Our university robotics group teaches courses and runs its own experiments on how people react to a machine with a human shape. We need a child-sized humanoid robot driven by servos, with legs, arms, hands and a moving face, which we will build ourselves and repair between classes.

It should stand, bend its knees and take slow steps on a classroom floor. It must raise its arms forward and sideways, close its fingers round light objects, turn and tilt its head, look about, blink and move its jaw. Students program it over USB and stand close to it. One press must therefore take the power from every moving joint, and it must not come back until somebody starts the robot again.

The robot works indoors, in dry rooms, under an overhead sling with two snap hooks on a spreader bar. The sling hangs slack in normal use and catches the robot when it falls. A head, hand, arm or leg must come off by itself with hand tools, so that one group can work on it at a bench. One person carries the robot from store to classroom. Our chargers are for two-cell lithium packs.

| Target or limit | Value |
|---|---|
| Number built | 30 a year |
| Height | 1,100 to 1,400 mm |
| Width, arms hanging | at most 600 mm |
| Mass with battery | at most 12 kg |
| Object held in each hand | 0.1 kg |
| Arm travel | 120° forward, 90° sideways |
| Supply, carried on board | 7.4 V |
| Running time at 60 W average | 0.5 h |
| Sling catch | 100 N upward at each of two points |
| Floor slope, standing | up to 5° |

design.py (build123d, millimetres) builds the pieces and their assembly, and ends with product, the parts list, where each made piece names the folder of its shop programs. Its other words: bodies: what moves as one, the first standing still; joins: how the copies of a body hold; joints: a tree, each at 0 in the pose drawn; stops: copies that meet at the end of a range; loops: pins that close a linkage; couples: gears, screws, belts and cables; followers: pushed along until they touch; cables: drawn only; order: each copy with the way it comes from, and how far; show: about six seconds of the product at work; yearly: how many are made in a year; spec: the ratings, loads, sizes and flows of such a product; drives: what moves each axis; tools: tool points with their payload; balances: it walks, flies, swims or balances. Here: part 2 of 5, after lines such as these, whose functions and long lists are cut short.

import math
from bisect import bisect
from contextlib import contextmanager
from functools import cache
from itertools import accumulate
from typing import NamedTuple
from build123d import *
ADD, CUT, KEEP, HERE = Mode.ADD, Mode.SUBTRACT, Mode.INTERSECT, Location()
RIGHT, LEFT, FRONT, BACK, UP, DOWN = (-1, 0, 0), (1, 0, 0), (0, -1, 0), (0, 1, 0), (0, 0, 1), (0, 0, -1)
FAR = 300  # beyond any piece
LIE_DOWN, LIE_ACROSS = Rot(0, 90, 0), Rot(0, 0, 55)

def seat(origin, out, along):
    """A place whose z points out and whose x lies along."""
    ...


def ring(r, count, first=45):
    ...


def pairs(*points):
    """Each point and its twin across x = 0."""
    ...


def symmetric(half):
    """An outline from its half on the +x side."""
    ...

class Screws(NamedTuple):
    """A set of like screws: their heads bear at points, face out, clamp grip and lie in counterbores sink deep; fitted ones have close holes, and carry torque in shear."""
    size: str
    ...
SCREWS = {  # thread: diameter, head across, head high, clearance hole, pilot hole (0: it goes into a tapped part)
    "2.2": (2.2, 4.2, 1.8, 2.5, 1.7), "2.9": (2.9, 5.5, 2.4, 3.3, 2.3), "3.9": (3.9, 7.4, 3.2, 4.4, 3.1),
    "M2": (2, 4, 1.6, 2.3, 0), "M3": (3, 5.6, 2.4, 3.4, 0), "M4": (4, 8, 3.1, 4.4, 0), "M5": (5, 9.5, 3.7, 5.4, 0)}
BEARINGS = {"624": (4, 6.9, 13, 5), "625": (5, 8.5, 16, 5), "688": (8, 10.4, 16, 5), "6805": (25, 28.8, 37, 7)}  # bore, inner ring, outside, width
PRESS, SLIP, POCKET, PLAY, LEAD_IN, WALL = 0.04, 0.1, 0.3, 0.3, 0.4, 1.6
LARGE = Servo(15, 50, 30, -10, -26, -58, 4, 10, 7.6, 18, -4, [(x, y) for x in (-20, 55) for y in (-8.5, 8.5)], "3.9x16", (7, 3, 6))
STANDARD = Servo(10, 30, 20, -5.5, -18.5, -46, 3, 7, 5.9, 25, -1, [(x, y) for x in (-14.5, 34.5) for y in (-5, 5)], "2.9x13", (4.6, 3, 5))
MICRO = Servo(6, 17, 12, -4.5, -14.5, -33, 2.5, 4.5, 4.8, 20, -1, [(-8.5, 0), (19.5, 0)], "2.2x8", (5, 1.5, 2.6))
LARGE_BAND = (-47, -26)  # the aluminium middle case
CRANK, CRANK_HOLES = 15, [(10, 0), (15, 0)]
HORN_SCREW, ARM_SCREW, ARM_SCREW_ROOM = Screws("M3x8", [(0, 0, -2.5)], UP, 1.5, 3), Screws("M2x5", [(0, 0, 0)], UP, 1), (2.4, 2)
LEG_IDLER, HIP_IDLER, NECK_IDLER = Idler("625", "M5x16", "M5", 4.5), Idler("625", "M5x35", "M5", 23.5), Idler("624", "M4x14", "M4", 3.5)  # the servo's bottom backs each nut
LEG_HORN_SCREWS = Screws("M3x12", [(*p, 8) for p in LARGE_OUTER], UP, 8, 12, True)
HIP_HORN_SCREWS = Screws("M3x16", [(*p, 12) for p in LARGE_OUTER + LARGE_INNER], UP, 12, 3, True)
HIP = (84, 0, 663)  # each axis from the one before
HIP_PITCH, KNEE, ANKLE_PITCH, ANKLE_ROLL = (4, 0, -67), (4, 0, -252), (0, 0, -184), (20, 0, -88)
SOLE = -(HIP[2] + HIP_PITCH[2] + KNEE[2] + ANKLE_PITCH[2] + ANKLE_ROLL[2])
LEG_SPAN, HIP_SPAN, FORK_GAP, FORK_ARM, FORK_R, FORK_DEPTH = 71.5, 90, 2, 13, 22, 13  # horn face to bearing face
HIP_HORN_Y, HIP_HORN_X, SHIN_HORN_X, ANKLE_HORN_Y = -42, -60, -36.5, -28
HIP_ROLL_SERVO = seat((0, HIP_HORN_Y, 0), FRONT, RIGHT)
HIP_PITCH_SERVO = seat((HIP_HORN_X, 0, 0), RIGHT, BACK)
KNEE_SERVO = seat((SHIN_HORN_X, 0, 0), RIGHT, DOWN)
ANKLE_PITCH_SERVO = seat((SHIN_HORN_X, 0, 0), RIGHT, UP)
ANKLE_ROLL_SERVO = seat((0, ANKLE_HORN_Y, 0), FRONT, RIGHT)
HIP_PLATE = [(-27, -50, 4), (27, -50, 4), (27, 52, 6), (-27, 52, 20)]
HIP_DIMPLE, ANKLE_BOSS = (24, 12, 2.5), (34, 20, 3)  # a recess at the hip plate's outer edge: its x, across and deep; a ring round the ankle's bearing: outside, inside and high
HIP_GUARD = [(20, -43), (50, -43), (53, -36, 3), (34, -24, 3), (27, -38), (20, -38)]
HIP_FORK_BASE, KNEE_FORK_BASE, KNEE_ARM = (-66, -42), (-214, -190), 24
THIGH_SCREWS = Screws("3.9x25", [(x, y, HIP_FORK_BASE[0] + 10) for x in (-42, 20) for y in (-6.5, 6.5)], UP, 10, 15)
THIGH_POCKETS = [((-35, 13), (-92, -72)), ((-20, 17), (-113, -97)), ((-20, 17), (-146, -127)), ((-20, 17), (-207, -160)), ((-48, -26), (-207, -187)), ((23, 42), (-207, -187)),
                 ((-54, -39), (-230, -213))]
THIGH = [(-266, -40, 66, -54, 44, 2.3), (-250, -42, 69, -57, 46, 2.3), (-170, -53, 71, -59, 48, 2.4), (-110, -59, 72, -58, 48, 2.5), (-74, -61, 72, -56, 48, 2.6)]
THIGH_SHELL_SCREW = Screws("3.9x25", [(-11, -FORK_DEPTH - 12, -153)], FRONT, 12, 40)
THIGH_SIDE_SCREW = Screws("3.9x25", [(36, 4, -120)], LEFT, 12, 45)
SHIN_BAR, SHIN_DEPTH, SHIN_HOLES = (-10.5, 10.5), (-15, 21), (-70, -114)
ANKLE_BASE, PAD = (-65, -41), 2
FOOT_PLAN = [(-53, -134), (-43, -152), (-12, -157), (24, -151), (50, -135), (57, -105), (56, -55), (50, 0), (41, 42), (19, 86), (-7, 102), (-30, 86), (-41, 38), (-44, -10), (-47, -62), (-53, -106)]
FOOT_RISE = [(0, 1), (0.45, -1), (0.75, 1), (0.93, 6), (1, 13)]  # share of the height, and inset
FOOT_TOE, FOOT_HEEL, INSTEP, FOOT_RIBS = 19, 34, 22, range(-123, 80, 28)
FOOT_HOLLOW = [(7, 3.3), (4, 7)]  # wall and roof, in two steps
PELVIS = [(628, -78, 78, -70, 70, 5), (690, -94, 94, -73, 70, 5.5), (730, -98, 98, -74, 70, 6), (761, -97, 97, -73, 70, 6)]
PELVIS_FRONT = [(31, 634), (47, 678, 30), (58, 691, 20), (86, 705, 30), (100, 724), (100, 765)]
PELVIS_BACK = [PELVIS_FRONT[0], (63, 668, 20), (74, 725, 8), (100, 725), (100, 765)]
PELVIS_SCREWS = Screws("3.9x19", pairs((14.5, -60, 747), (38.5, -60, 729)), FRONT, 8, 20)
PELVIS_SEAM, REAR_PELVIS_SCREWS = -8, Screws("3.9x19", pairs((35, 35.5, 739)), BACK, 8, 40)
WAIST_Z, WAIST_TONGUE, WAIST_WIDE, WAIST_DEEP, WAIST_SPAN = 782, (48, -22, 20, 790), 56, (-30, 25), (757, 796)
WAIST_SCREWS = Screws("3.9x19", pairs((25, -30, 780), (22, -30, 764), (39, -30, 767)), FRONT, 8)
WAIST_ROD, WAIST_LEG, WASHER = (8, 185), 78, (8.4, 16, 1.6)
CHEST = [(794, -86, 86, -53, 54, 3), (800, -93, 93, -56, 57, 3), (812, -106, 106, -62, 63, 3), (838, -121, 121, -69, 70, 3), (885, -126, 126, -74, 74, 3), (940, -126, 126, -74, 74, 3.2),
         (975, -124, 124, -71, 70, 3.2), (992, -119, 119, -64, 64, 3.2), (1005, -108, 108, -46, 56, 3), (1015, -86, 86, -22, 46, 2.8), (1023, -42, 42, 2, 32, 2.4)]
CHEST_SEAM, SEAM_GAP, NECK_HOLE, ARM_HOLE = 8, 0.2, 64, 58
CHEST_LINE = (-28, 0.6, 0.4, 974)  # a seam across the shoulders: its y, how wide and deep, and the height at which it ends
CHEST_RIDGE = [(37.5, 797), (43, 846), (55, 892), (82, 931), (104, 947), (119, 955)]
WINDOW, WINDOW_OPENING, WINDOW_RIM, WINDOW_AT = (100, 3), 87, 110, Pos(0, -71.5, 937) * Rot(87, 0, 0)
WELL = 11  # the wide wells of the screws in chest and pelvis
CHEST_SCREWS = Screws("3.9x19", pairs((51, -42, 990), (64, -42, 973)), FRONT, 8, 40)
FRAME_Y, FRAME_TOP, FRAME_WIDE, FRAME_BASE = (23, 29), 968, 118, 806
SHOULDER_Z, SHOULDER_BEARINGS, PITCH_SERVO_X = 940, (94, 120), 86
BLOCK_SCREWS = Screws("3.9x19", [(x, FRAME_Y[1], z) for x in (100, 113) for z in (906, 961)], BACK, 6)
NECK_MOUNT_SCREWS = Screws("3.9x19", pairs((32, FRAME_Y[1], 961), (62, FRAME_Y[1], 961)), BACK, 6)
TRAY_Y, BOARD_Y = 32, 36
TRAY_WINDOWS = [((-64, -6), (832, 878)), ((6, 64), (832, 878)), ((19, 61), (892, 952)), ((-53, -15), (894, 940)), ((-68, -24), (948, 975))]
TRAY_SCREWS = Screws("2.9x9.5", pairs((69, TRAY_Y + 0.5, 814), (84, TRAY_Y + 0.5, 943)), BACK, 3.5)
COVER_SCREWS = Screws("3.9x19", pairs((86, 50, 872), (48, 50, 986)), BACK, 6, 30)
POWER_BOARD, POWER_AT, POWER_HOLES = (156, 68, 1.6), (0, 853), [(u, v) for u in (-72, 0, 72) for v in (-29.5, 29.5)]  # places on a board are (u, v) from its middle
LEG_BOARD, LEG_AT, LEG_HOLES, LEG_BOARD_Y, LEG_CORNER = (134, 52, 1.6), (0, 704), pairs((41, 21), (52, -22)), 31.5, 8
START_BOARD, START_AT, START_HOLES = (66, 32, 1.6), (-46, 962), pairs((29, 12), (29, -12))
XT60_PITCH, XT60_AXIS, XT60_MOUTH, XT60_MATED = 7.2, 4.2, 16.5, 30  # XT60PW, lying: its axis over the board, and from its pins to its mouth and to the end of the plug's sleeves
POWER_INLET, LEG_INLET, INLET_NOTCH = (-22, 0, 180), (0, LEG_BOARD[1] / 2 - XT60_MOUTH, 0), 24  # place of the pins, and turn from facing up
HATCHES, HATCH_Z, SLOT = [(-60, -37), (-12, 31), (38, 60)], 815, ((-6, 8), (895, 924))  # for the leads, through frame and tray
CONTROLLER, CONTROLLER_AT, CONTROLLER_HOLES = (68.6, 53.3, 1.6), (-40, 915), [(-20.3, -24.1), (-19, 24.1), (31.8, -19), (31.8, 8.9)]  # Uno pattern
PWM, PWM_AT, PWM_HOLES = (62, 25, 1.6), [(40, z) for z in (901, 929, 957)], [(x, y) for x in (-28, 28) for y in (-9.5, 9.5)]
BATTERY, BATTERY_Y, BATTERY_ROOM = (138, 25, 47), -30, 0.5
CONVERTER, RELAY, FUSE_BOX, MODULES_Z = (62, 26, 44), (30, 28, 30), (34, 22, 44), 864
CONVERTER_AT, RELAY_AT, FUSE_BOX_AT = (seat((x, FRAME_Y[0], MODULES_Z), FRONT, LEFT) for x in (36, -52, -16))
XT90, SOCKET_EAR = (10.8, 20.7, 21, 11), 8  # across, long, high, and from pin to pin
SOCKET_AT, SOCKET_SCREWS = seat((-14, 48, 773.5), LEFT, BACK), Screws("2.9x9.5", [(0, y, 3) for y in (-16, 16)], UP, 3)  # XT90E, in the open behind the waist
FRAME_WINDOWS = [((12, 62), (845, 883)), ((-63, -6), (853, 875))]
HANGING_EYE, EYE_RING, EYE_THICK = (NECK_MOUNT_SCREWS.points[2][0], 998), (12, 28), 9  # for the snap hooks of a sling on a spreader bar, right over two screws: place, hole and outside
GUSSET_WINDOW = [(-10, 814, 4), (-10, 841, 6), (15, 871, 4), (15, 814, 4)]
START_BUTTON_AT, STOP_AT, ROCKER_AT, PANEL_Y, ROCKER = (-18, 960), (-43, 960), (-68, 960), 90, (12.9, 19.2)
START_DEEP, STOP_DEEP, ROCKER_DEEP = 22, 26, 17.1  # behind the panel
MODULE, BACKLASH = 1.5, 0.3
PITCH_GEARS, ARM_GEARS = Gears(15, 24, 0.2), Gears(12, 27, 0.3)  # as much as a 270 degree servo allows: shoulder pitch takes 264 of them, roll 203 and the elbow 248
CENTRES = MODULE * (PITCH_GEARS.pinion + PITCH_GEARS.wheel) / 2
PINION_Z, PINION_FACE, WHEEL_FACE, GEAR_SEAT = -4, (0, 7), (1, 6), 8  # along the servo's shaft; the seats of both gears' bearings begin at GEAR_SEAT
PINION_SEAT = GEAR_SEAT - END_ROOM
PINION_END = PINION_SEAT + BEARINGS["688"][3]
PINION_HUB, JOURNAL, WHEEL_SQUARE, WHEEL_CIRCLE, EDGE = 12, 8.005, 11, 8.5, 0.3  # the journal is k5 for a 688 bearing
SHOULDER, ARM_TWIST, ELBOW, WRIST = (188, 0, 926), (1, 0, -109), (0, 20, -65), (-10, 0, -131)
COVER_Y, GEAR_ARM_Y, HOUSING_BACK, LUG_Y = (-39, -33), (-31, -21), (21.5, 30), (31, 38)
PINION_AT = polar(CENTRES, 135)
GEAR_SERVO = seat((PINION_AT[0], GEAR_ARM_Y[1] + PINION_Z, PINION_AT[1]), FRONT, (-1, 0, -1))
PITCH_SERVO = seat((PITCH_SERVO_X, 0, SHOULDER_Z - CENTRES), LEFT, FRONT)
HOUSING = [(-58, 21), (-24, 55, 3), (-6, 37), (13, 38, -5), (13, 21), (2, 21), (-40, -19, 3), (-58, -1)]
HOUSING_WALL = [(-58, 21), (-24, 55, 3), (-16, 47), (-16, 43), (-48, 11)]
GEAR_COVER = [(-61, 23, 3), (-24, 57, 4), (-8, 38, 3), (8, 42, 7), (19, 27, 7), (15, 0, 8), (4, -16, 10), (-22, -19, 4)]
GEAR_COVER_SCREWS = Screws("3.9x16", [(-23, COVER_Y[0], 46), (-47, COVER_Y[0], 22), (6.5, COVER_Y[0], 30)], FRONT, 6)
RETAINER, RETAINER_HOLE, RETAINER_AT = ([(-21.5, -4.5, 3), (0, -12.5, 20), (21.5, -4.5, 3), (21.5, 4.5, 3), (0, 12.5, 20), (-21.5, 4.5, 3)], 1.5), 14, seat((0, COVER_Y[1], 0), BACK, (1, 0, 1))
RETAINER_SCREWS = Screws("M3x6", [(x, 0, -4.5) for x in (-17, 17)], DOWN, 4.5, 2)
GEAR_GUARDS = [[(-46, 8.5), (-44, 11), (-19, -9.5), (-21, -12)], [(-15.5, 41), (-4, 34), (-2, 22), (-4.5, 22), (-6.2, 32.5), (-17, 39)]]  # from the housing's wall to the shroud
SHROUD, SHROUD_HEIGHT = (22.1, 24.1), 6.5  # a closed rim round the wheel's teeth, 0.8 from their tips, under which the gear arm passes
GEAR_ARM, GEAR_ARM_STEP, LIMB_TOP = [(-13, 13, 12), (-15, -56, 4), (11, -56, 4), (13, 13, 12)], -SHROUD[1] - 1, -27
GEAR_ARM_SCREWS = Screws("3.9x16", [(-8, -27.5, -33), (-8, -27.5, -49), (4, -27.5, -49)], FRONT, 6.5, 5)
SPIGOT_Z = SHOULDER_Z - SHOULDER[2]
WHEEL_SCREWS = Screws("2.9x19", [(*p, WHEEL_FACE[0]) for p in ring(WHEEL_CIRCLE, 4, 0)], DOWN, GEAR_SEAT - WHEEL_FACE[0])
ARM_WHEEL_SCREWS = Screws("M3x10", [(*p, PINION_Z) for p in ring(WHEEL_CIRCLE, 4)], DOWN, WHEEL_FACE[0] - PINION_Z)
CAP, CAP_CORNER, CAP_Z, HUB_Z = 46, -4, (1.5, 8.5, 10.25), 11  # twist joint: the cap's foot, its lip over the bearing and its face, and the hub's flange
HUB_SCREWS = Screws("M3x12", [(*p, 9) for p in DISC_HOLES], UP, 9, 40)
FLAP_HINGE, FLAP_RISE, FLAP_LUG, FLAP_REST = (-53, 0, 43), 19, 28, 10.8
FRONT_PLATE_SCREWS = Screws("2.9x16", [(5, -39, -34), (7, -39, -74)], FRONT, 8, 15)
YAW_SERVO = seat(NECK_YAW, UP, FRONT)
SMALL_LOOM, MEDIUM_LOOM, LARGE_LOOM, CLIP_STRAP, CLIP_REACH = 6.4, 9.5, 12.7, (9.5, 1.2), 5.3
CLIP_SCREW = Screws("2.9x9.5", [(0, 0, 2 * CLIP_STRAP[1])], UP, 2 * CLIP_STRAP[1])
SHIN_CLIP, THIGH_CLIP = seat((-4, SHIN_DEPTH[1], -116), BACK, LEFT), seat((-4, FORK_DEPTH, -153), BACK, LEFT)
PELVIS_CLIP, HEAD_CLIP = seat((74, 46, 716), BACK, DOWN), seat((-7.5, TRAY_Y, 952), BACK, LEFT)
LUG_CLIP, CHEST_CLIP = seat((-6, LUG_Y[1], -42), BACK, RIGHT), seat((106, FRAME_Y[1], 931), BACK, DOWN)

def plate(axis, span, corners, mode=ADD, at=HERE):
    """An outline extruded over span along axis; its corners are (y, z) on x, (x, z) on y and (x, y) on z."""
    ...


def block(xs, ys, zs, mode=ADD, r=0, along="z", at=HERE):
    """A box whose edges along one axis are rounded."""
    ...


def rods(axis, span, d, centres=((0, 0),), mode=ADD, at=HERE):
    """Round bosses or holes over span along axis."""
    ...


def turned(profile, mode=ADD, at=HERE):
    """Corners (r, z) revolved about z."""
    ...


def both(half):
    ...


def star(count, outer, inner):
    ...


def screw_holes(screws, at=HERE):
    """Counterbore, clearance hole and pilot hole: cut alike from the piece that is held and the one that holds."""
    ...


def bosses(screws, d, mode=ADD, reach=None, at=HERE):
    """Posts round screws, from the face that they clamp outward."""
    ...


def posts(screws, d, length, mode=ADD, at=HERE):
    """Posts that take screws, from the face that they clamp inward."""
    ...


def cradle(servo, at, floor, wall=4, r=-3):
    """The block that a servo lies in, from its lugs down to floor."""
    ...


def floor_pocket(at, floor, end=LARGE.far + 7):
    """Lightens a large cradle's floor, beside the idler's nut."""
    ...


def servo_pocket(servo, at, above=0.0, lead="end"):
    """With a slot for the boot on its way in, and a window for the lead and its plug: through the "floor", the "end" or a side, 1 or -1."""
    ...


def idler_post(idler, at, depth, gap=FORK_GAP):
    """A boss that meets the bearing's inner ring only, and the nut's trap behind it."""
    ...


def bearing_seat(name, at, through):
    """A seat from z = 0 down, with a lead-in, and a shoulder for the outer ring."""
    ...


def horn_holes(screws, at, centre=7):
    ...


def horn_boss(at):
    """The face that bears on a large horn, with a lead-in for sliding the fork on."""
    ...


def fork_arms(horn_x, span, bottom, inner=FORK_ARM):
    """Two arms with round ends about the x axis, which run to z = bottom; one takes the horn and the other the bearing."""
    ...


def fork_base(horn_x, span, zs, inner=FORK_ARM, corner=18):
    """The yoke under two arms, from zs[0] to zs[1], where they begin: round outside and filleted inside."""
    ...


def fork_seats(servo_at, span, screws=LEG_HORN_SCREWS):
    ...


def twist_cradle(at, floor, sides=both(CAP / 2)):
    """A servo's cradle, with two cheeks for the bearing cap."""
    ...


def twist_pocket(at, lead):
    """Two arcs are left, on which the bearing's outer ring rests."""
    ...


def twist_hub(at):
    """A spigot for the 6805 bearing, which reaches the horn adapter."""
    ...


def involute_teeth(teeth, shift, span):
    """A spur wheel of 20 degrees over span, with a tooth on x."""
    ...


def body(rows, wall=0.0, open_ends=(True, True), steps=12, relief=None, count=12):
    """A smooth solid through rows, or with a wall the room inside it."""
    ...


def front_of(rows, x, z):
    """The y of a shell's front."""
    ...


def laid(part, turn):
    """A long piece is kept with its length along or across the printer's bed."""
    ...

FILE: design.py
def make_arm_horn():
    """An aluminium arm on the micro servo's spline."""
    with BuildPart() as horn:
        rods("z", (MICRO.top + 0.5, 0), 7)
        block((0, CRANK + 2.4), both(2.4), (-2, 0), r=2.3)
        rods("z", (-2, 0), 2, CRANK_HOLES, CUT)
        plate("z", (MICRO.top, MICRO.tip), spline(MICRO), CUT)
        screw_holes(ARM_SCREW)
    return horn.part


def spline(servo):
    return star(servo.teeth, servo.spline / 2, servo.spline / 2 - 0.25)


def make_spline_shaft(servo, thread):
    with BuildPart() as shaft:
        rods("z", (servo.top - 8, servo.top), servo.spline)
        plate("z", (servo.top, servo.tip), spline(servo))
        rods("z", (servo.tip - 8, servo.tip), thread, mode=CUT)
    return shaft.part


def make_controller():
    """Microcontroller board of the Uno pattern: USB socket, supply jack, chip and pin sockets."""
    w, h, t = CONTROLLER
    with BuildPart() as board:
        block(both(w / 2), both(h / 2), (0, t), r=1.5)
        block((-w / 2 - 6, -w / 2 + 10), (5.5, 17.5), (t, t + 11))
        block((-w / 2 - 2, -w / 2 + 10), (-23.5, -14.5), (t, t + 11))
        block((-6, 28), (-15, -6), (t, t + 6))
        block((-15.5, 30.5), (22.8, 25.4), (t, t + 8.5))
        block((-7.5, 30.5), (-25.4, -22.8), (t, t + 8.5))
        rods("z", (0, t), 3.2, CONTROLLER_HOLES, CUT)
    return board.part


def make_pwm_board():
    """Sixteen three-pin servo headers at 2.54 pitch, a terminal, the chip and two bus headers."""
    w, h, t = PWM
    with BuildPart() as board:
        block(both(w / 2), both(h / 2), (0, t), r=2.5)
        for x in (-19.5, -7, 7, 19.5):
            block((x - 5.1, x + 5.1), (-12, -4.4), (t, t + 8.5))
        block((-4, 4), (4.5, 12), (t, t + 9))
        block((-5, 5), (-2, 2.5), (t, t + 1.2))
        for x in both(29):
            block((x - 1.3, x + 1.3), both(6.5), (t, t + 8.5))
        rods("z", (t, t + 11), 8, [(-15, 6)])
        rods("z", (0, t), 2.5, PWM_HOLES, CUT)
    return board.part


def make_battery():
    with BuildPart() as pack:
        block(both(BATTERY[0] / 2), both(BATTERY[1] / 2), (0, BATTERY[2]), r=3, along="x")
    return pack.part


def module_screws(size):
    return Screws("2.9x9.5", [(0, s * (size[2] / 2 + 4), 3.5) for s in (1, -1)], UP, 3.5)


def make_module(size, fins=0, blades=0):
    """A unit with two lugs: the converter with its fins, the relay, or the fuse box with its blade fuses."""
    w, high, h = size
    with BuildPart() as unit:
        block(both(w / 2), both(h / 2), (0, high), r=2)
        block(both(5), both(h / 2 + 8), (0, module_screws(size).grip), r=3)
        for k in range(fins):
            x = w * ((k + 1) / (fins + 1) - 0.5)
            block((x - 2, x + 2), (-h / 2, h / 2 - 11), (high - 5, high), CUT)
        for k in range(blades):
            x = w * ((k + 0.5) / blades - 0.5)
            block((x - 2.6, x + 2.6), both(9.5), (high, high + 8))
        screw_holes(module_screws(size))
    return unit.part


def xt90(zs, grown=0.0, mode=ADD, at=HERE):
    """The connector's keyed outline."""
    x, y = XT90[0] / 2 + grown, XT90[1] / 2 + grown
    plate("z", zs, [(-x, -y, -3), (x, -y, -3), (x, y), (-x, y)], mode, at)


def make_battery_socket():
    with BuildPart() as socket:
        block(both(8), both(20), (0, SOCKET_SCREWS.grip), r=5)
        xt90((-SOCKET_EAR, 0))
        xt90((0, 10), 1.4)
        xt90((1, 10), mode=CUT)
        rods("z", (-SOCKET_EAR - 5, -SOCKET_EAR), 6, [(0, y) for y in both(XT90[3] / 2)])
        screw_holes(SOCKET_SCREWS)
    return socket.part


def make_battery_plug():
    with BuildPart() as plug:
        xt90((1, 1 + XT90[2]))
    return plug.part


def loom_centre(d):
    return d / 2 + CLIP_REACH, 0, d / 2 + CLIP_STRAP[1]


def make_clip(d):
    """A nylon P-clip, as its screw has shut it round a loom."""
    (wide, thick), (x, _, z) = CLIP_STRAP, loom_centre(d)
    with BuildPart() as clip:
        rods("y", both(wide / 2), d + 2 * thick, [(x, z)])
        plate("z", (0, 2 * thick), [(-4.5, -wide / 2, 4), (x, -wide / 2), (x, wide / 2), (-4.5, wide / 2, 4)])
        rods("y", both(wide / 2), d, [(x, z)], CUT)
        screw_holes(CLIP_SCREW)
    return clip.part


def make_stop_button():
    """16 mm latching mushroom button."""
    with BuildPart() as button:
        turned([(0, -STOP_DEEP), (7, -STOP_DEEP), (7, -12), (8, -12), (8, 0), (10, 0), (10, 3), (6, 3), (6, 9), (12, 9), (12, 16, 4), (0, 16)])
    return button.part


def make_start_button():
    """16 mm push button, flush in its bezel."""
    with BuildPart() as button:
        turned([(0, -START_DEEP), (7, -START_DEEP), (7, -12), (8, -12), (8, 0), (9, 0), (9, 3, -0.8), (6.5, 3), (6.5, 2.5), (0, 2.5)])
    return button.part


def make_panel_nut():
    with BuildPart() as nut:
        plate("z", (0, 3), ring(19 / math.sqrt(3), 6, 0))
        rods("z", (0, 3), 16, mode=CUT)
    return nut.part


def make_rocker():
    with BuildPart() as switch:
        block(both(10.5), both(7.5), (0, 2))
        block(both(9.5), both(6.35), (-11, 0))
        block(both(3.9), both(2.4), (-ROCKER_DEEP, -11))
        plate("y", both(5), [(-8.3, 2), (8.3, 2), (8.3, 5.1), (-8.3, 3.1)])
    return switch.part


# ================================================================ legs
@cache
def make_left_hip_bracket():
    """A fork on the roll servo, with the pitch servo's cradle under it."""
    at, rear, base = Pos(HIP_PITCH) * HIP_PITCH_SERVO, HIP_HORN_Y + LEG_SPAN, (-52, -38)
    with BuildPart() as bracket:
        plate("y", (HIP_HORN_Y - FORK_ARM, HIP_HORN_Y - FORK_GAP), HIP_PLATE)
        horn_boss(seat(HIP_ROLL_SERVO.position, FRONT, DOWN))
        plate("y", (rear, rear + FORK_ARM - 1), [(-27, base[0]), (27, base[0]), (FORK_R, FORK_R, 19), (-FORK_R, FORK_R, 19)])
        block(both(27), (HIP_HORN_Y - FORK_GAP - 1, rear + 1), (HIP_PLATE[0][1], base[1]), r=3, along="y")
        block(both(27), (-24, rear + 1), (HIP_PLATE[0][1], base[1] - 6))
        plate("y", both(20), HIP_GUARD)
        cradle(LARGE, at, FORK_GAP - HIP_SPAN)
        idler_post(HIP_IDLER, at * Pos(0, 0, -HIP_SPAN), HIP_SPAN + LARGE.bottom)
        floor_pocket(at, -HIP_SPAN)
        block((-22, -9), both(12), (-HIP_SPAN, LARGE.bottom - 4), CUT, r=4, at=at)
        block(both(22), (HIP_HORN_Y - 9, HIP_HORN_Y), (25, 46), CUT, r=9, along="y")
        rods("y", (-FAR, HIP_HORN_Y - FORK_ARM + HIP_DIMPLE[2]), HIP_DIMPLE[1], [(HIP_DIMPLE[0], 0)], CUT)
        block(both(13), (rear, rear + FORK_ARM), (-32, -15), CUT, r=6, along="y")
        block(both(19), both(22), (base[1] - 8, base[1]), CUT, r=6)
        servo_pocket(LARGE, at, lead=1)
        fork_seats(HIP_ROLL_SERVO, LEG_SPAN, HIP_HORN_SCREWS)
    return bracket.part


@cache
def make_hip_fork():
    with BuildPart() as fork:
        top = fork_base(HIP_HORN_X, HIP_SPAN, (HIP_FORK_BASE[0] - 4, HIP_FORK_BASE[1]), corner=20)
        block(both(FAR), both(FAR), (HIP_FORK_BASE[0], 0), KEEP)
        fork_arms(HIP_HORN_X, HIP_SPAN, top)
        block((-35, 13), (3 - FORK_DEPTH, FORK_DEPTH), (HIP_FORK_BASE[0] + 5, HIP_FORK_BASE[1] - 5), CUT, r=5, along="y")
        fork_seats(HIP_PITCH_SERVO, HIP_SPAN)
        screw_holes(THIGH_SCREWS)
    return fork.part


@cache
def make_left_thigh_frame():
    """A channel, open behind, from the hip fork to the knee's fork."""
    knee, top = Pos(KNEE), HIP_FORK_BASE[0]
    with BuildPart() as frame:
        plate("y", both(FORK_DEPTH), [(-52, top), (30, top), (30, top - 20), (24, top - 30), (24, KNEE_FORK_BASE[1]), (-26, KNEE_FORK_BASE[1]), (-26, top - 44), (-52, top - 20)])
        block((-70, -26), (-4, 6), (-136, -104), r=3, along="x")
        block((-38, -26), (-4, 6), (-110, -93))
        with BuildPart() as fork:
            arm_top = fork_base(SHIN_HORN_X, LEG_SPAN, (KNEE_FORK_BASE[1] - KNEE[2] + 10, KNEE_FORK_BASE[0] - KNEE[2]), KNEE_ARM, -10)
            fork_arms(SHIN_HORN_X, LEG_SPAN, arm_top, KNEE_ARM)
            fork_seats(KNEE_SERVO, LEG_SPAN, LEG_HORN_SCREWS._replace(sink=KNEE_ARM))
            fork.part = knee * fork.part
        for xs, zs in THIGH_POCKETS:
            block(xs, (4 - FORK_DEPTH, FORK_R), zs, CUT, r=6, along="y")
        screw_holes(THIGH_SCREWS)
        screw_holes(THIGH_SHELL_SCREW)
        screw_holes(THIGH_SIDE_SCREW)
        screw_holes(CLIP_SCREW, THIGH_CLIP)
    return laid(frame.part, LIE_DOWN)


@cache
def make_left_thigh_shell():
    with BuildPart() as shell:
        add(body(THIGH))
        with BuildPart(mode=CUT):
            add(body(THIGH, WALL))
            bosses(THIGH_SHELL_SCREW, 14, CUT)
            bosses(THIGH_SIDE_SCREW, 14, CUT)
        block((-FAR, FAR), (30, FAR), (-FAR, 0), CUT)  # open behind, for the knee and the loom
        plate("x", (-FAR, -10), [(-24, -FAR), (-24, -172, 8), (-7, -160), (-7, 0), (FAR, 0), (FAR, -FAR)], CUT)
        screw_holes(THIGH_SHELL_SCREW)
        screw_holes(THIGH_SIDE_SCREW)
    return shell.part


@cache
def make_left_shin():
    """A bar between two cradles that are open to the front."""
    with BuildPart() as shin:
        block(SHIN_BAR, SHIN_DEPTH, (ANKLE_PITCH[2], 0))
        for at, rear in ((KNEE_SERVO, 1), (Pos(ANKLE_PITCH) * ANKLE_PITCH_SERVO, -1)):
            ys = sorted(-rear * y for y in SHIN_DEPTH)
            end, floor = LARGE.far + 12, FORK_GAP - LEG_SPAN
            block((-LARGE.near - 12, end), ys, (floor, LARGE.seat), r=-4, at=at)
            plate("y", ys, [(end, LARGE_BAND[0] - 3), (end - 15, floor), (end, floor)], CUT, at)
            idler_post(LEG_IDLER, at * Pos(0, 0, -LEG_SPAN), LEG_SPAN + LARGE.bottom)
            floor_pocket(at * Pos(0, -3 * rear, 0), -LEG_SPAN, 43)
            servo_pocket(LARGE, at, lead=-rear)
        block((SHIN_BAR[0] + 4, SHIN_BAR[1] - 4), (SHIN_DEPTH[0] + 5, SHIN_DEPTH[1]), (SHIN_HOLES[1] + 5, SHIN_HOLES[0] - 5), CUT, r=4, along="y")
        rods("y", (SHIN_DEPTH[0], SHIN_DEPTH[0] + 12), 2.3, [(0, z) for z in SHIN_HOLES], CUT)
        screw_holes(CLIP_SCREW, SHIN_CLIP)
    return laid(shin.part, LIE_DOWN)


@cache
def make_left_ankle_cage():
    """A fork on the pitch servo, with the roll servo's cradle under it."""
    at, (outer, inner, high) = Pos(ANKLE_ROLL) * ANKLE_ROLL_SERVO, ANKLE_BOSS
    with BuildPart() as cage:
        top = fork_base(SHIN_HORN_X, LEG_SPAN, ANKLE_BASE)
        fork_arms(SHIN_HORN_X, LEG_SPAN, top)
        turned([(inner / 2, 0), (outer / 2, 0), (outer / 2, high, -1), (inner / 2, high)], at=seat((SHIN_HORN_X + LEG_SPAN + FORK_ARM - 1, 0, 0), LEFT, UP))
        cradle(LARGE, at, FORK_GAP - LEG_SPAN)
        plate("x", (-36, 42), [(-2, -70), (41, -70), (41, -66), (FORK_DEPTH, -56), (-FORK_DEPTH, -50), (-27, -59), (-27, -65), (-2, -65)])
        idler_post(LEG_IDLER, at * Pos(0, 0, -LEG_SPAN), LEG_SPAN + LARGE.bottom)
        floor_pocket(at, -LEG_SPAN)
        for xs in ((-33, -1), (3, 35)):
            block(xs, (4 - FORK_DEPTH, FAR), (ANKLE_BASE[0] + 1, ANKLE_BASE[1] - 5), CUT, r=5, along="y")
        servo_pocket(LARGE, at, lead="end")
        fork_seats(ANKLE_PITCH_SERVO, LEG_SPAN)
    return cage.part


def foot_points(z, inset, sloped=0.0):
    """The foot's plan, drawn in by inset, on a plane that may rise toward the heel."""
    (x0, x1), (y0, y1) = ((min(v), max(v)) for v in zip(*FOOT_PLAN))
    shrink = lambda v, a, b: (a + b) / 2 + (v - (a + b) / 2) * (1 - 2 * inset / (b - a))
    return [(shrink(x, x0, x1), shrink(y, y0, y1), z + sloped * (shrink(y, y0, y1) - y0) / (y1 - y0)) for x, y in FOOT_PLAN]


def foot_outline(*place):
    return Wire([Edge.make_spline(foot_points(*place), periodic=True, parameters=[0, *accumulate(math.dist(a, b) for a, b in zip(FOOT_PLAN, FOOT_PLAN[1:] + FOOT_PLAN[:1]))])])


@cache
def make_left_foot():
    """A rounded sole with an instep rib that rises to the horn, and a heel post for the bearing."""
    front, rear, floor = ANKLE_HORN_Y - FORK_GAP, ANKLE_HORN_Y + LEG_SPAN, SOLE + PAD
    toe, heel = min(y for _, y in FOOT_PLAN), max(y for _, y in FOOT_PLAN)
    with BuildPart() as foot:
        add(Solid.make_loft([foot_outline(floor + share * (FOOT_TOE - PAD), inset, share * (FOOT_HEEL - FOOT_TOE)) for share, inset in FOOT_RISE]))
        with BuildPart():
            plate("x", both(INSTEP), [(front, floor + 8), (front, INSTEP + 1), (front - 12, INSTEP + 1), (front - 13, -22, 14), (front - 44, -35, 50), (front - 68, -52), (front - 68, floor + 8)])
            plate("y", (front - 80, front), [(-INSTEP, floor), (INSTEP, floor), (INSTEP, INSTEP, INSTEP - 0.5), (-INSTEP, INSTEP, INSTEP - 0.5)], KEEP)
            plate("z", (floor, INSTEP + 1), [(-INSTEP, front), (INSTEP, front), (INSTEP - 2, front - 67, 18), (2 - INSTEP, front - 67, 18)], KEEP)
        horn_boss(seat(ANKLE_ROLL_SERVO.position, FRONT, DOWN))
        plate("y", (rear, rear + FORK_ARM - 1), [(-INSTEP, floor + 8), (INSTEP, floor + 8), (17, 17, 15), (-17, 17, 15)])
        with BuildPart(mode=CUT):  # ribbed above the sole pad
            for wall, roof in FOOT_HOLLOW:
                with BuildPart():
                    plate("z", (SOLE, 0), [p[:2] for p in foot_points(0, wall)])
                    plate("x", both(FAR), [(toe, SOLE), (heel, SOLE), (heel, SOLE + FOOT_HEEL - roof), (toe, SOLE + FOOT_TOE - roof)], KEEP)
            for far, roof in ((44, -41), (24, -31)):
                block(both(INSTEP - 5), (front - far, front - 6), (floor, roof), r=4)
            for x in both(INSTEP - 2.5):
                block((x - 1, x + 1), both(FAR), (SOLE, 0), CUT)
            for y in FOOT_RIBS:
                block(both(FAR), (y - 1, y + 1), (SOLE, 0), CUT)
        fork_seats(ANKLE_ROLL_SERVO, LEG_SPAN)
    return laid(foot.part, LIE_ACROSS)


def make_sole_pad():
    """Cut flat, so one shape turned over serves both feet."""
    with BuildPart() as pad:
        extrude(Face(foot_outline(0, 3)), PAD / 2, both=True)
    return pad.part


# ================================================================ trunk
def across(sign):
    """Places on the right of the trunk for features that are drawn on its left and are alike to both sides of their own xz plane."""
    def place(at):
        p = Plane(at)
        flip = lambda v: (sign * v.X, v.Y, v.Z)
        return seat(flip(p.origin), flip(p.z_dir), flip(p.x_dir))
    return place


def both_sides(screws):
    return screws._replace(points=pairs(*screws.points))


def make_pelvis_beam():
    """Both hip roll cradles, and a column up to the waist; on its back stand posts for the leg board and the looms' clips."""
    wide, front, back, top = WAIST_TONGUE
    rear, face = HIP_HORN_Y + LEG_SPAN - FORK_GAP, PELVIS_SCREWS.points[0][1] + PELVIS_SCREWS.grip
    servos = [across(s)(Pos(HIP) * HIP_ROLL_SERVO) for s in (1, -1)]
    with BuildPart() as beam:
        plate("y", (HIP_HORN_Y - LARGE.seat, rear), [(-30, 644), (30, 644), (66, 682), (wide, 712, 20), (wide, WAIST_SPAN[0]), (-wide, WAIST_SPAN[0]), (-wide, 712, 20), (-66, 682)])
        plate("x", both(wide), [(front, WAIST_SPAN[0]), (back, WAIST_SPAN[0]), (back, top, -1), (front, top, -1)])
        plate("y", (face, 0), [(-40, 720, 5), (40, 720, 5), (wide, 730, 4), (wide, WAIST_SPAN[0]), (-wide, WAIST_SPAN[0]), (-wide, 730, 4)])
        for at in servos:
            cradle(LARGE, at, FORK_GAP - LEG_SPAN, r=8)
            idler_post(LEG_IDLER, at * Pos(0, 0, -LEG_SPAN), LEG_SPAN + LARGE.bottom)
            floor_pocket(at, -LEG_SPAN)
            servo_pocket(LARGE, at, lead="end")
        block(both(40), both(FAR), (687, 715), CUT, r=9, along="y")
        block(both(21), (HIP_HORN_Y - LARGE.seat + 4, FAR), (650, 682), CUT, r=6, along="y")
        block(both(27), (-8, FAR), (720, WAIST_SPAN[0] - 5), CUT, r=6, along="y")
        with BuildPart(mode=CUT):
            block(both(wide - 10), (face + 14, 10), (700, WAIST_SPAN[0] - 5), r=5)
            block(both(wide - 4), (face + 4, front), (734, WAIST_SPAN[0] - 5), r=4)
            block(both(wide - 15), (face + 4, front), (700, 734), r=4)
            for x, _, z in PELVIS_SCREWS.points[:2]:
                block((x - 4.5, x + 4.5), (face, face + 14), (z - 4.5, FAR + z), CUT)
        block(both(wide - 8), (-8, back - 5), (WAIST_SPAN[0], top), CUT, r=5)
        rods("x", both(wide), WAIST_ROD[0] + 0.4, [(0, WAIST_Z)], CUT)
        for screws in (PELVIS_SCREWS, REAR_PELVIS_SCREWS, WAIST_SCREWS):
            screw_holes(screws)
        at, screws = board_screws()["Leg board"][0]
        posts(screws, 6.5, LEG_BOARD_Y - rear, at=at)
        screw_holes(screws, at)
        for s in (1, -1):
            x, y, z = PELVIS_CLIP.position
            block((s * (wide - 2), s * (x + 5)), (rear - 8, rear), (z - 16, z + 5), r=3, along="y")
            block((s * (x - 5), s * (x + 5)), (rear, y), (z - 16, z + 5), r=3, along="y")
            screw_holes(CLIP_SCREW, across(s)(PELVIS_CLIP))
    return beam.part


def pelvis_half(screws, half_outline, side_view):
    """A belt that wraps round the hips and tapers to the crotch; its sides clear the hip plates as they roll."""
    with BuildPart() as shell:
        add(body(PELVIS))
        with BuildPart(mode=CUT):
            add(body(PELVIS, WALL))
            bosses(screws, WELL + 2 * WALL, CUT)
        plate("y", both(FAR), symmetric(half_outline), KEEP)
        plate("x", both(FAR), side_view, KEEP)
        bosses(screws._replace(grip=0), WELL, CUT)
        screw_holes(screws._replace(sink=0))
    return shell.part


def make_pelvis_shell():
    return pelvis_half(PELVIS_SCREWS, PELVIS_FRONT, [(-90, 600), (-57, 600), (-57, 725, 8), (PELVIS_SEAM, 725), (PELVIS_SEAM, 745), (-90, 766)])


def make_rear_pelvis_shell():
    return pelvis_half(REAR_PELVIS_SCREWS, PELVIS_BACK, [(90, 600), (PELVIS_SEAM + SEAM_GAP, 600), (PELVIS_SEAM + SEAM_GAP, 745), (90, 752)])


def make_waist_bracket():
    """A saddle over the pelvis column, which the cross rod ties to the chest frame, with an ear behind for the battery's socket."""
    wide, front, back, top = WAIST_TONGUE
    with BuildPart() as bracket:
        block(both(WAIST_WIDE), WAIST_DEEP, WAIST_SPAN, r=4)
        block(both(wide + POCKET), (front, back + POCKET), (WAIST_SPAN[0], top + POCKET), CUT)
        block(both(wide - 8), (front + 6, back - 6), WAIST_SPAN, CUT, r=8)
        block(both(7), (-FAR, front), (WAIST_SPAN[0] + 4, top - 2), CUT, r=3, along="y")
        rods("x", both(WAIST_WIDE), WAIST_ROD[0] + 0.4, [(0, WAIST_Z)], CUT)
        x, y, z = SOCKET_AT.position
        plate("x", (x - SOCKET_EAR, x), [(WAIST_DEEP[1], z - 14), (y - 8, z - 21), (y + 9, z - 21, 5), (y + 9, z + 20, 2), (y, z + 20), (y - 3, WAIST_SPAN[1]), (WAIST_DEEP[1], WAIST_SPAN[1])])
        xt90((-SOCKET_EAR, 0), POCKET, CUT, SOCKET_AT)
        screw_holes(SOCKET_SCREWS, SOCKET_AT)
        screw_holes(WAIST_SCREWS)
    return bracket.part


def battery_screws():
    return Screws("2.9x13", pairs((BATTERY[0] / 2 + 5, BATTERY_Y - BATTERY[1] / 2 - BATTERY_ROOM - 3, FRAME_BASE + BATTERY[2] / 2)), FRONT, 3)


def lead_ways(ys, low):
    for xs in HATCHES:
        block(xs, ys, (low, HATCH_Z + 6), CUT, r=4, along="y")

def make_chest_frame():
    """A back wall on a shelf for the battery, with two legs at the waist and a cradle for each shoulder's pitch servo."""
    shelf, pack = (WAIST_SPAN[1], FRAME_BASE), (BATTERY_Y - BATTERY[1] / 2 - BATTERY_ROOM, BATTERY_Y + BATTERY[1] / 2 + BATTERY_ROOM)
    half = [(WAIST_LEG, shelf[0]), (WAIST_LEG, 825), (92, 885), (FRAME_WIDE, 899, 3), (FRAME_WIDE, FRAME_TOP, 6)]
    servos = [across(s)(PITCH_SERVO) for s in (1, -1)]
    with BuildPart() as frame:
        plate("y", FRAME_Y, symmetric(half))
        plate("z", shelf, [(-WAIST_LEG, FRAME_Y[1]), (WAIST_LEG, FRAME_Y[1]), (WAIST_LEG, -16), (56, pack[0], 3), (-56, pack[0], 3), (-WAIST_LEG, -16)])
        block(both(WAIST_LEG), (pack[1], pack[1] + 4), (shelf[1], shelf[1] + 18))
        for s, at in zip((1, -1), servos):
            plate("x", (s * (WAIST_WIDE + 0.1), s * WAIST_LEG), [(-13, shelf[0]), (-13, WAIST_Z - 13, 12), (10, WAIST_Z - 13, 12), (FRAME_Y[1], shelf[0])])
            plate("x", (s * (BATTERY[0] / 2 + POCKET), s * (WAIST_LEG + 1)), [(-14, shelf[1]), (pack[0], 822), (pack[0], 837), (-14, 850), (FRAME_Y[0], 895), (FRAME_Y[0], shelf[1])])
            cradle(STANDARD, at, STANDARD.bottom - 4)
            block((s * (PITCH_SERVO_X + STANDARD.bottom - 4), s * (PITCH_SERVO_X + STANDARD.seat)), (10, FRAME_Y[0]), (897, 925))
        block(both(44), (-39, -33), (922, 942), r=2, along="y")
        for xs, zs in FRAME_WINDOWS:
            block(xs, FRAME_Y, zs, CUT, r=6, along="y")
        for at in servos:
            servo_pocket(STANDARD, at, lead="floor")
        block(both(24), FRAME_Y, (894, 945), CUT, r=8, along="y")
        for s in (1, -1):
            block((s * 5, s * 52), (pack[0] + 6, pack[1] - 3), shelf, CUT, r=5)
            block((s * 5, s * 52), (pack[1] + 7, FRAME_Y[0] - 4), shelf, CUT, r=5)
            block((s * 30, s * 75), FRAME_Y, (929, 954), CUT, r=8, along="y")
            plate("x", (s * BATTERY[0] / 2, s * FAR), GUSSET_WINDOW, CUT)
        lead_ways(FRAME_Y, FRAME_BASE)
        rods("x", both(FAR), WAIST_ROD[0] + 0.4, [(0, WAIST_Z)], CUT)
        for screws in (both_sides(BLOCK_SCREWS), NECK_MOUNT_SCREWS, TRAY_SCREWS, battery_screws()):
            screw_holes(screws)
        for at, size in ((CONVERTER_AT, CONVERTER), (RELAY_AT, RELAY), (FUSE_BOX_AT, FUSE_BOX)):
            screw_holes(module_screws(size), at)
        for at in (CHEST_CLIP, across(-1)(CHEST_CLIP), HEAD_CLIP):
            screw_holes(CLIP_SCREW, at)
    return frame.part


def make_battery_strap():
    screws = battery_screws()
    x, y, z = screws.points[0]
    with BuildPart() as strap:
        block(both(x + 5), (y, y + screws.grip), (z - 7, z + 7), r=4, along="y")
        block(both(12), (y, y + screws.grip), (z, FRAME_BASE + BATTERY[2] + 3))
        block(both(12), (y, y + 16), (FRAME_BASE + BATTERY[2] + POCKET, FRAME_BASE + BATTERY[2] + 3))
        screw_holes(screws)
    return strap.part


BLOCK_SEATS = [("6805", seat((SHOULDER_BEARINGS[0], 0, SHOULDER_Z), RIGHT, UP)), ("688", seat((SHOULDER_BEARINGS[0], 0, SHOULDER_Z - CENTRES), RIGHT, UP)),
               ("6805", seat((SHOULDER_BEARINGS[1], 0, SHOULDER_Z), LEFT, UP))]


def make_left_bearing_block():
    """Two bearings for the shoulder's spigot, and a seat for the pinion's bearing, on which it settles before its screws are drawn."""
    x0, x1 = SHOULDER_BEARINGS
    with BuildPart() as housing:
        plate("x", (x0, x1 - 2), [(FRAME_Y[0], 899), (FRAME_Y[0], FRAME_TOP, 1.5), (-23, 963, 21), (-23, 925, 20), (-10, 899, 9)])
        rods("x", (x1 - 2, x1), 44, [(0, SHOULDER_Z)])
        for name, at in BLOCK_SEATS:
            bearing_seat(name, at, x1 - x0)
        screw_holes(BLOCK_SCREWS)
        screw_holes(CLIP_SCREW, CHEST_CLIP)
    return housing.part


def hanging_eye(sign):
    """It lies on the printer's bed, so that its pull runs along the layers."""
    (x, z), (hole, outside) = HANGING_EYE, EYE_RING
    xs, r = (sign * (x - outside / 2), sign * (x + outside / 2)), outside / 2
    plate("y", (FRAME_Y[0] - EYE_THICK, FRAME_Y[0]), [(xs[0], FRAME_TOP), (xs[1], FRAME_TOP, 5), (xs[1], z + r, r - 0.5), (xs[0], z + r, r - 0.5)])
    turned([(0, 0), (hole / 2 + 1, 0), (hole / 2, 1), (hole / 2, EYE_THICK - 1), (hole / 2 + 1, EYE_THICK), (0, EYE_THICK)], CUT, seat((sign * x, FRAME_Y[0], z), FRONT, LEFT))


def make_neck_mount():
    """The yaw servo's cradle, on a bridge that takes the chest's four screws and has two eyes to hang the robot by."""
    face = CHEST_SCREWS.points[0][1] + CHEST_SCREWS.grip
    half = [(CAP / 2, 955), (70, 955, 3), (70, 976, 3), (55, 996, 3), (44, 996, 3), (30, 973.5)]
    with BuildPart() as mount:
        plate("y", (face, FRAME_Y[0]), symmetric(half))
        twist_cradle(YAW_SERVO, STANDARD.bottom + 3)
        twist_pocket(YAW_SERVO, "floor")
        for s in (1, -1):
            block((s * 26, s * 80), (-21, 10), (950, 1000), CUT, r=5)
            block((s * 26, s * 72), (0, FRAME_Y[0]), (FRAME_TOP, 1000), CUT)
            block((s * 14, s * 40), (-21, 10), (940, 968), CUT, r=5)
            hanging_eye(s)
        screw_holes(CHEST_SCREWS)
        screw_holes(NECK_MOUNT_SCREWS)
    return mount.part


def board_place(at, y=BOARD_Y):
    return seat((at[0], y, at[1]), BACK, RIGHT)


def board_screws():
    """Each board's places and screws."""
    screws = lambda holes, size="2.9x8": Screws(size, [(*p, PWM[2]) for p in holes], UP, PWM[2])
    return {"Leg board": [(board_place(LEG_AT, LEG_BOARD_Y), screws(LEG_HOLES))], "Power board": [(board_place(POWER_AT), screws(POWER_HOLES))],
            "Start board": [(board_place(START_AT), screws(START_HOLES))], "Controller": [(board_place(CONTROLLER_AT) * Rot(0, 0, 180), screws(CONTROLLER_HOLES))],
            "PWM board": [(board_place(at), screws(PWM_HOLES[::3], "2.2x6.5")) for at in PWM_AT]}


def make_board_tray():
    half, ys = [(WAIST_LEG, 809, 4), (93, 868, 20), (90, 895, 20), (90, 970, 6), (58, 993, 6), (10, 993, 3), (10, 973, 3)], (FRAME_Y[1], TRAY_Y)
    boards = [board for name, copies in board_screws().items() if name != "Leg board" for board in copies]
    with BuildPart() as tray:
        plate("y", ys, symmetric(half))
        for xs, zs in (*TRAY_WINDOWS, SLOT):
            block(xs, ys, zs, CUT, r=5, along="y")
        lead_ways(ys, FRAME_BASE - 10)
        for at, screws in boards:
            posts(screws, 6.5, BOARD_Y - FRAME_Y[1], at=at)
        for at in PWM_AT:
            rods("z", (TRAY_Y - BOARD_Y, 0), 5, PWM_HOLES[1:3], at=board_place(at))
        bosses(TRAY_SCREWS, 8)
        posts(COVER_SCREWS, 10, COVER_SCREWS.points[0][1] - COVER_SCREWS.grip - TRAY_Y)
        rods("y", ys, 9, [(x, z) for x, _, z in NECK_MOUNT_SCREWS.points], CUT)
        for at, screws in boards:
            screw_holes(screws, at)
        screw_holes(TRAY_SCREWS)
        screw_holes(COVER_SCREWS)
        screw_holes(CLIP_SCREW, HEAD_CLIP)
    return tray.part


@cache
def chest_skin(wall=0.0):
    return body(CHEST, wall, (True, False), 24)


def chest_openings():
    rods("z", (985, 1030), NECK_HOLE, mode=CUT)
    for s in (1, -1):
        rods("x", (s * 108, s * 135), ARM_HOLE, [(0, SHOULDER_Z)], CUT)
        block((s * 108, s * 135), (-16, 31), (896, 970), CUT, r=6, along="x")


@cache
def chest_front():
    """The breastplate with its ridges, the window's rim and four screw wells."""
    pane, rim, opening, (line, wide, deep, end) = WINDOW[0] / 2 + 0.2, WINDOW_RIM / 2, WINDOW_OPENING / 2, CHEST_LINE
    with BuildPart() as shell:
        add(chest_skin())
        block(both(FAR), (-FAR, CHEST_SEAM - SEAM_GAP), (700, 1100), KEEP)
        with BuildPart(mode=CUT):
            block(both(FAR), (line - wide / 2, line + wide / 2), (end, 1100))
            add(chest_skin(deep), mode=CUT)
        for s in (1, -1):
            path = Edge.make_spline([(s * x, front_of(CHEST, x, z) + 2.2, z) for x, z in CHEST_RIDGE])
            add(Solid.sweep(Face(Wire.make_circle(4, Plane(path @ 0, z_dir=path % 0))), Wire([path])))
        with BuildPart(mode=CUT):
            add(chest_skin(WALL))
            bosses(CHEST_SCREWS, WELL + 2 * WALL, CUT)
        block(both(FAR), both(FAR), (700, CHEST[0][0] + 0.5), CUT)
        turned([(opening, -9), (rim + 2, -9), (rim + 2, -2), (rim - 1.5, 5, 2), (opening, 5)], at=WINDOW_AT)
        turned([(0, -14), (opening, -14), (opening, 0), (pane, 0), (pane, WINDOW[1] + 0.2), (pane - 2, WINDOW[1] + 0.2), (pane - 1, 6), (0, 6)], CUT, WINDOW_AT)
        chest_openings()
        bosses(CHEST_SCREWS._replace(grip=0), WELL, CUT)
        screw_holes(CHEST_SCREWS._replace(sink=0))
    return shell.part


@cache
def chest_back():
    """The back cover with a raised panel for the switch and the buttons for start and stop."""
    panel = ((ROCKER_AT[0] - 12, START_BUTTON_AT[0] + 15), (STOP_AT[1] - 16, STOP_AT[1] + 16))
    with BuildPart() as shell:
        add(chest_skin())
        block(both(FAR), (CHEST_SEAM, FAR), (CHEST[0][0] + 0.5, 1100), KEEP)
        block(panel[0], (55, PANEL_Y), panel[1], r=5, along="y")
        with BuildPart(mode=CUT):
            add(chest_skin(WALL))
            bosses(COVER_SCREWS, 13, CUT)
        block((panel[0][0] + 2, panel[0][1] - 2), (55, PANEL_Y - 2), (panel[1][0] + 2, panel[1][1] - 2), CUT, r=3, along="y")
        rods("y", (55, PANEL_Y), 16.2, [START_BUTTON_AT, STOP_AT], CUT)
        x, z = ROCKER_AT
        block((x - ROCKER[0] / 2, x + ROCKER[0] / 2), (55, PANEL_Y), (z - ROCKER[1] / 2, z + ROCKER[1] / 2), CUT)
        for s in (1, -1):
            block((s * 100, s * 135), (20, 72), (896, 932), CUT, r=8, along="x")  # for the arm's leads, and the USB plug
            block((s * (HANGING_EYE[0] - 10), s * (HANGING_EYE[0] + 10)), (-FAR, 50), (HANGING_EYE[1], 1030), CUT, r=6)  # open to the seam, so that the cover goes on while the robot hangs
            for k in range(4):
                block((s * 14, s * 58), (50, FAR), (846 + 9 * k, 849 + 9 * k), CUT, r=1.4, along="y")
        block(both(8), (20, 52), (1000, 1030), CUT, r=6)
        chest_openings()
        screw_holes(COVER_SCREWS)
    return shell.part


def chest_half(whole, sign):
    """The chest is wider than the printer's bed, so front and back are bonded from halves."""
    with BuildPart() as half:
        add(whole)
        block((sign * 0.05, sign * FAR), both(FAR), (700, 1100), KEEP)
    return laid(half.part, LIE_DOWN)


def make_window():
    with BuildPart() as window:
        rods("z", (0, WINDOW[1]), WINDOW[0])
    return window.part


def bare_board(size, holes):
    block(both(size[0] / 2), both(size[1] / 2), (0, size[2]))
    rods("z", (0, size[2]), 3.2, holes, CUT)


def make_power_board():
    """With a notch in front of the inlet, for fingers on its plug."""
    u, v, _ = POWER_INLET
    with BuildPart() as board:
        bare_board(POWER_BOARD, POWER_HOLES)
        block((u - INLET_NOTCH / 2, u + INLET_NOTCH / 2), (-POWER_BOARD[1], v - XT60_MOUTH), (0, POWER_BOARD[2]), CUT, r=1)
    return board.part


def make_leg_board():
    """Its lower corners are cut off for the hip brackets."""
    with BuildPart() as board:
        bare_board(LEG_BOARD, LEG_HOLES)
        chamfer(board.edges().filter_by(Axis.Z).group_by(Axis.Y)[0], LEG_CORNER)
    return board.part


def make_start_board():
    with BuildPart() as board:
        bare_board(START_BOARD, START_HOLES)
    return board.part


# ================================================================ arms
# Pinions and wheels are hard anodised and greased, and bear the servo's stall torque
def tip_diameter(teeth, shift):
    return MODULE * (teeth + 2 + 2 * shift)


def make_pinion(gears=PITCH_GEARS):
    """On the servo's 25-tooth spline, with a journal for the 688 bearing at its far end."""
    hub, shoulder, r = PINION_HUB / 2, BEARINGS["688"][1] / 2, JOURNAL / 2
    with BuildPart() as pinion:
        turned([(0, PINION_Z), (hub, PINION_Z, -EDGE), (hub, PINION_FACE[1]), (shoulder, PINION_FACE[1]), (shoulder, PINION_SEAT), (r, PINION_SEAT), (r, PINION_END, -EDGE), (0, PINION_END)])
        involute_teeth(gears.pinion, gears.shift, PINION_FACE)
        plate("z", (PINION_Z, STANDARD.tip), spline(STANDARD), CUT)
        rods("z", (STANDARD.tip, PINION_END), SCREWS["M3"][3], mode=CUT)
    return pinion.part


def make_arm_pinion():
    return make_pinion(ARM_GEARS)


def wheel_blank(gears, hub):
    """The teeth, and a hub that meets a bearing's inner ring."""
    involute_teeth(gears.wheel, -gears.shift, WHEEL_FACE)
    turned([(0, WHEEL_FACE[1]), (hub / 2, WHEEL_FACE[1]), (hub / 2, GEAR_SEAT, -EDGE), (0, GEAR_SEAT)])


def make_shoulder_wheel():
    """Keyed to the shoulder's spigot by a square."""
    with BuildPart() as wheel:
        wheel_blank(PITCH_GEARS, BEARINGS["6805"][1])
        block(both(WHEEL_SQUARE / 2), both(WHEEL_SQUARE / 2), (WHEEL_FACE[0], GEAR_SEAT), CUT)
        rods("z", (WHEEL_FACE[0], GEAR_SEAT), 3, [p[:2] for p in WHEEL_SCREWS.points], CUT)
    return wheel.part


def make_arm_wheel():
    """Tapped M5 for its axle screw, and M3 for the gear arm."""
    with BuildPart() as wheel:
        wheel_blank(ARM_GEARS, BEARINGS["625"][1])
        rods("z", (WHEEL_FACE[0], GEAR_SEAT), 5, mode=CUT)
        rods("z", WHEEL_FACE, 3, [p[:2] for p in ARM_WHEEL_SCREWS.points], CUT)
    return wheel.part


WHEEL_AT = seat((PITCH_SERVO_X - SHOULDER[0], 0, SPIGOT_Z), LEFT, DOWN)
ARM_WHEEL_AT = seat((0, GEAR_SERVO.position.Y, 0), FRONT, LEFT)
WHEEL_AXLE = seat((0, COVER_Y[1], 0), BACK, LEFT)
LUG_AXLE = seat((0, LUG_Y[0], 0), FRONT, LEFT)
COVER_SEATS = [("625", WHEEL_AXLE), ("688", Pos(PINION_AT[0], 0, PINION_AT[1]) * WHEEL_AXLE)]
CAP_SEAT, SPIGOT = seat((0, 0, CAP_Z[0]), DOWN, LEFT), (GEAR_SEAT, SHOULDER_BEARINGS[1] - PITCH_SERVO_X)


@cache
def make_gear_arm_a():
    """Carries the arm wheel, and is screwed to the limb; the tip of the wheel's axle screw centres it."""
    with BuildPart() as arm:
        plate("y", GEAR_ARM_Y, GEAR_ARM)
        block(both(FAR), (GEAR_ARM_STEP, FAR), (WHEEL_FACE[0], FAR), CUT, at=ARM_WHEEL_AT)
        rods("y", GEAR_ARM_Y, 5.2, mode=CUT)
        screw_holes(ARM_WHEEL_SCREWS, ARM_WHEEL_AT)
        screw_holes(GEAR_ARM_SCREWS)
        screw_holes(FRONT_PLATE_SCREWS)
    return arm.part


@cache
def make_gear_cover_a():
    """Its two seats, bored in one holding, set the gears' centres; it settles on the pinion's bearing before its screws are drawn. Its shroud and guards shut both gears in."""
    rim = (COVER_Y[1], COVER_Y[1] + SHROUD_HEIGHT)
    with BuildPart() as cover:
        plate("y", COVER_Y, GEAR_COVER)
        rods("y", (COVER_Y[0], rim[1]), 2 * SHROUD[1])
        for corners in GEAR_GUARDS:
            plate("y", rim, corners)
        rods("y", rim, 2 * SHROUD[0], mode=CUT)
        rods("y", rim, tip_diameter(ARM_GEARS.pinion, ARM_GEARS.shift) + 2, [PINION_AT], CUT)
        for name, at in COVER_SEATS:
            bearing_seat(name, at, 7)
        screw_holes(GEAR_COVER_SCREWS)
        screw_holes(RETAINER_SCREWS, RETAINER_AT)
    return cover.part


def make_bearing_retainer():
    """Shuts the wheel's bearing into the gear cover."""
    corners, thick = RETAINER
    with BuildPart() as retainer:
        plate("z", (0, thick), corners)
        rods("z", (0, thick), RETAINER_HOLE, mode=CUT)
        rods("z", (0, thick), 3, [p[:2] for p in RETAINER_SCREWS.points], CUT)
    return retainer.part


def gear_housing():
    """Servo cradle, back wall and the cover's posts: alike at shoulder and elbow."""
    lugs = GEAR_SERVO.position.Y - STANDARD.seat
    plate("y", (lugs, HOUSING_BACK[1]), HOUSING)
    plate("y", (lugs + 6, HOUSING_BACK[1] - 4), [(-3, 26), (14, 24), (14, 39), (-7, 39), (-7, 33)], CUT)
    plate("y", HOUSING_BACK, [(-30, -9), (13, -16, -8), (13, 24), (0, 24)])
    plate("y", (COVER_Y[1], lugs), HOUSING_WALL)
    rods("y", (COVER_Y[1], lugs), 10, [GEAR_COVER_SCREWS.points[2][::2]])
    idler_post(LEG_IDLER, LUG_AXLE, 12, 1)


def gear_housing_holes():
    servo_pocket(STANDARD, GEAR_SERVO, 20, "floor")
    rods("y", (COVER_Y[1], GEAR_ARM_Y[1] + 1), MODULE * (ARM_GEARS.pinion + 7), [PINION_AT], CUT)
    block(both(11), (-24, -16.2), (-FAR, GEAR_SEAT - 3), CUT, r=3.5, at=GEAR_SERVO)
    screw_holes(GEAR_COVER_SCREWS)


@cache
def make_left_shoulder_housing():
    """The roll gearbox, with a spigot into the chest and a lug for the flap."""
    (bore, inner, _, _), (end, stop), side = BEARINGS["6805"], SPIGOT, HOUSING[0][0] - WHEEL_AT.position.X
    r = (bore + PRESS) / 2
    with BuildPart() as housing:
        gear_housing()
        turned([(0, end), (r - 0.6, end), (r, end + 0.6), (r, stop), (inner / 2, stop), (inner / 2, stop + 1.5), (22, stop + 4), (22, side + 3), (0, side + 3)], at=WHEEL_AT)
        block(both(WHEEL_SQUARE / 2 - SLIP), both(WHEEL_SQUARE / 2 - SLIP), (WHEEL_FACE[0] + 0.5, end), r=-LEAD_IN, at=WHEEL_AT)
        plate("y", both(FLAP_LUG), [(-58, 21), (-57.5, 47.5, 4.2), (-48, 47.5, 4.2), (-36, 38), (-53, 21)])
        rods("y", both(FLAP_LUG), 3 + SLIP, [FLAP_HINGE[::2]], CUT)
        gear_housing_holes()
        screw_holes(WHEEL_SCREWS, WHEEL_AT)
    return housing.part


ELBOW_HUB = seat((ELBOW[1], 0, -ELBOW[2]), DOWN, LEFT)


@cache
def make_right_elbow_housing():
    """The elbow's gearbox, hung from the twist servo by a hub."""
    top = -ELBOW[2] - HUB_Z
    with BuildPart() as housing:
        gear_housing()
        block(both(FAR), both(FAR), (top, FAR), CUT)
        plate("z", (top - 8, top), [(-28, -30), (-12, -30), (ELBOW[1] + 21, -21, 18), (ELBOW[1] + 21, 21, 18), (0, HOUSING_BACK[1]), (-28, HOUSING_BACK[1])])
        plate("y", (12, HOUSING_BACK[1]), [(-20, top - 7), (3, top - 7), (3, top - 11), (8, 36), (-5, 26), (-10, 30)])
        plate("y", (GEAR_SERVO.position.Y - STANDARD.seat, 12), [(-17, top - 7), (-11, top - 7), (-11, top - 13)])
        twist_hub(ELBOW_HUB)
        gear_housing_holes()
        horn_holes(HUB_SCREWS, ELBOW_HUB, 4)
    return housing.part


def limb_fork():
    """The block that the gear arm is screwed to, and the lug that holds the far bearing."""
    plate("y", LUG_Y, [(-13, 13, 12), (-15, -56), (13, -56), (13, 13, 12)])
    block((-15, 13), (GEAR_ARM_Y[1], LUG_Y[0]), (-56, LIMB_TOP))


def limb_fork_holes():
    bearing_seat("625", LUG_AXLE, 8)
    screw_holes(GEAR_ARM_SCREWS)
    screw_holes(CLIP_SCREW, LUG_CLIP)
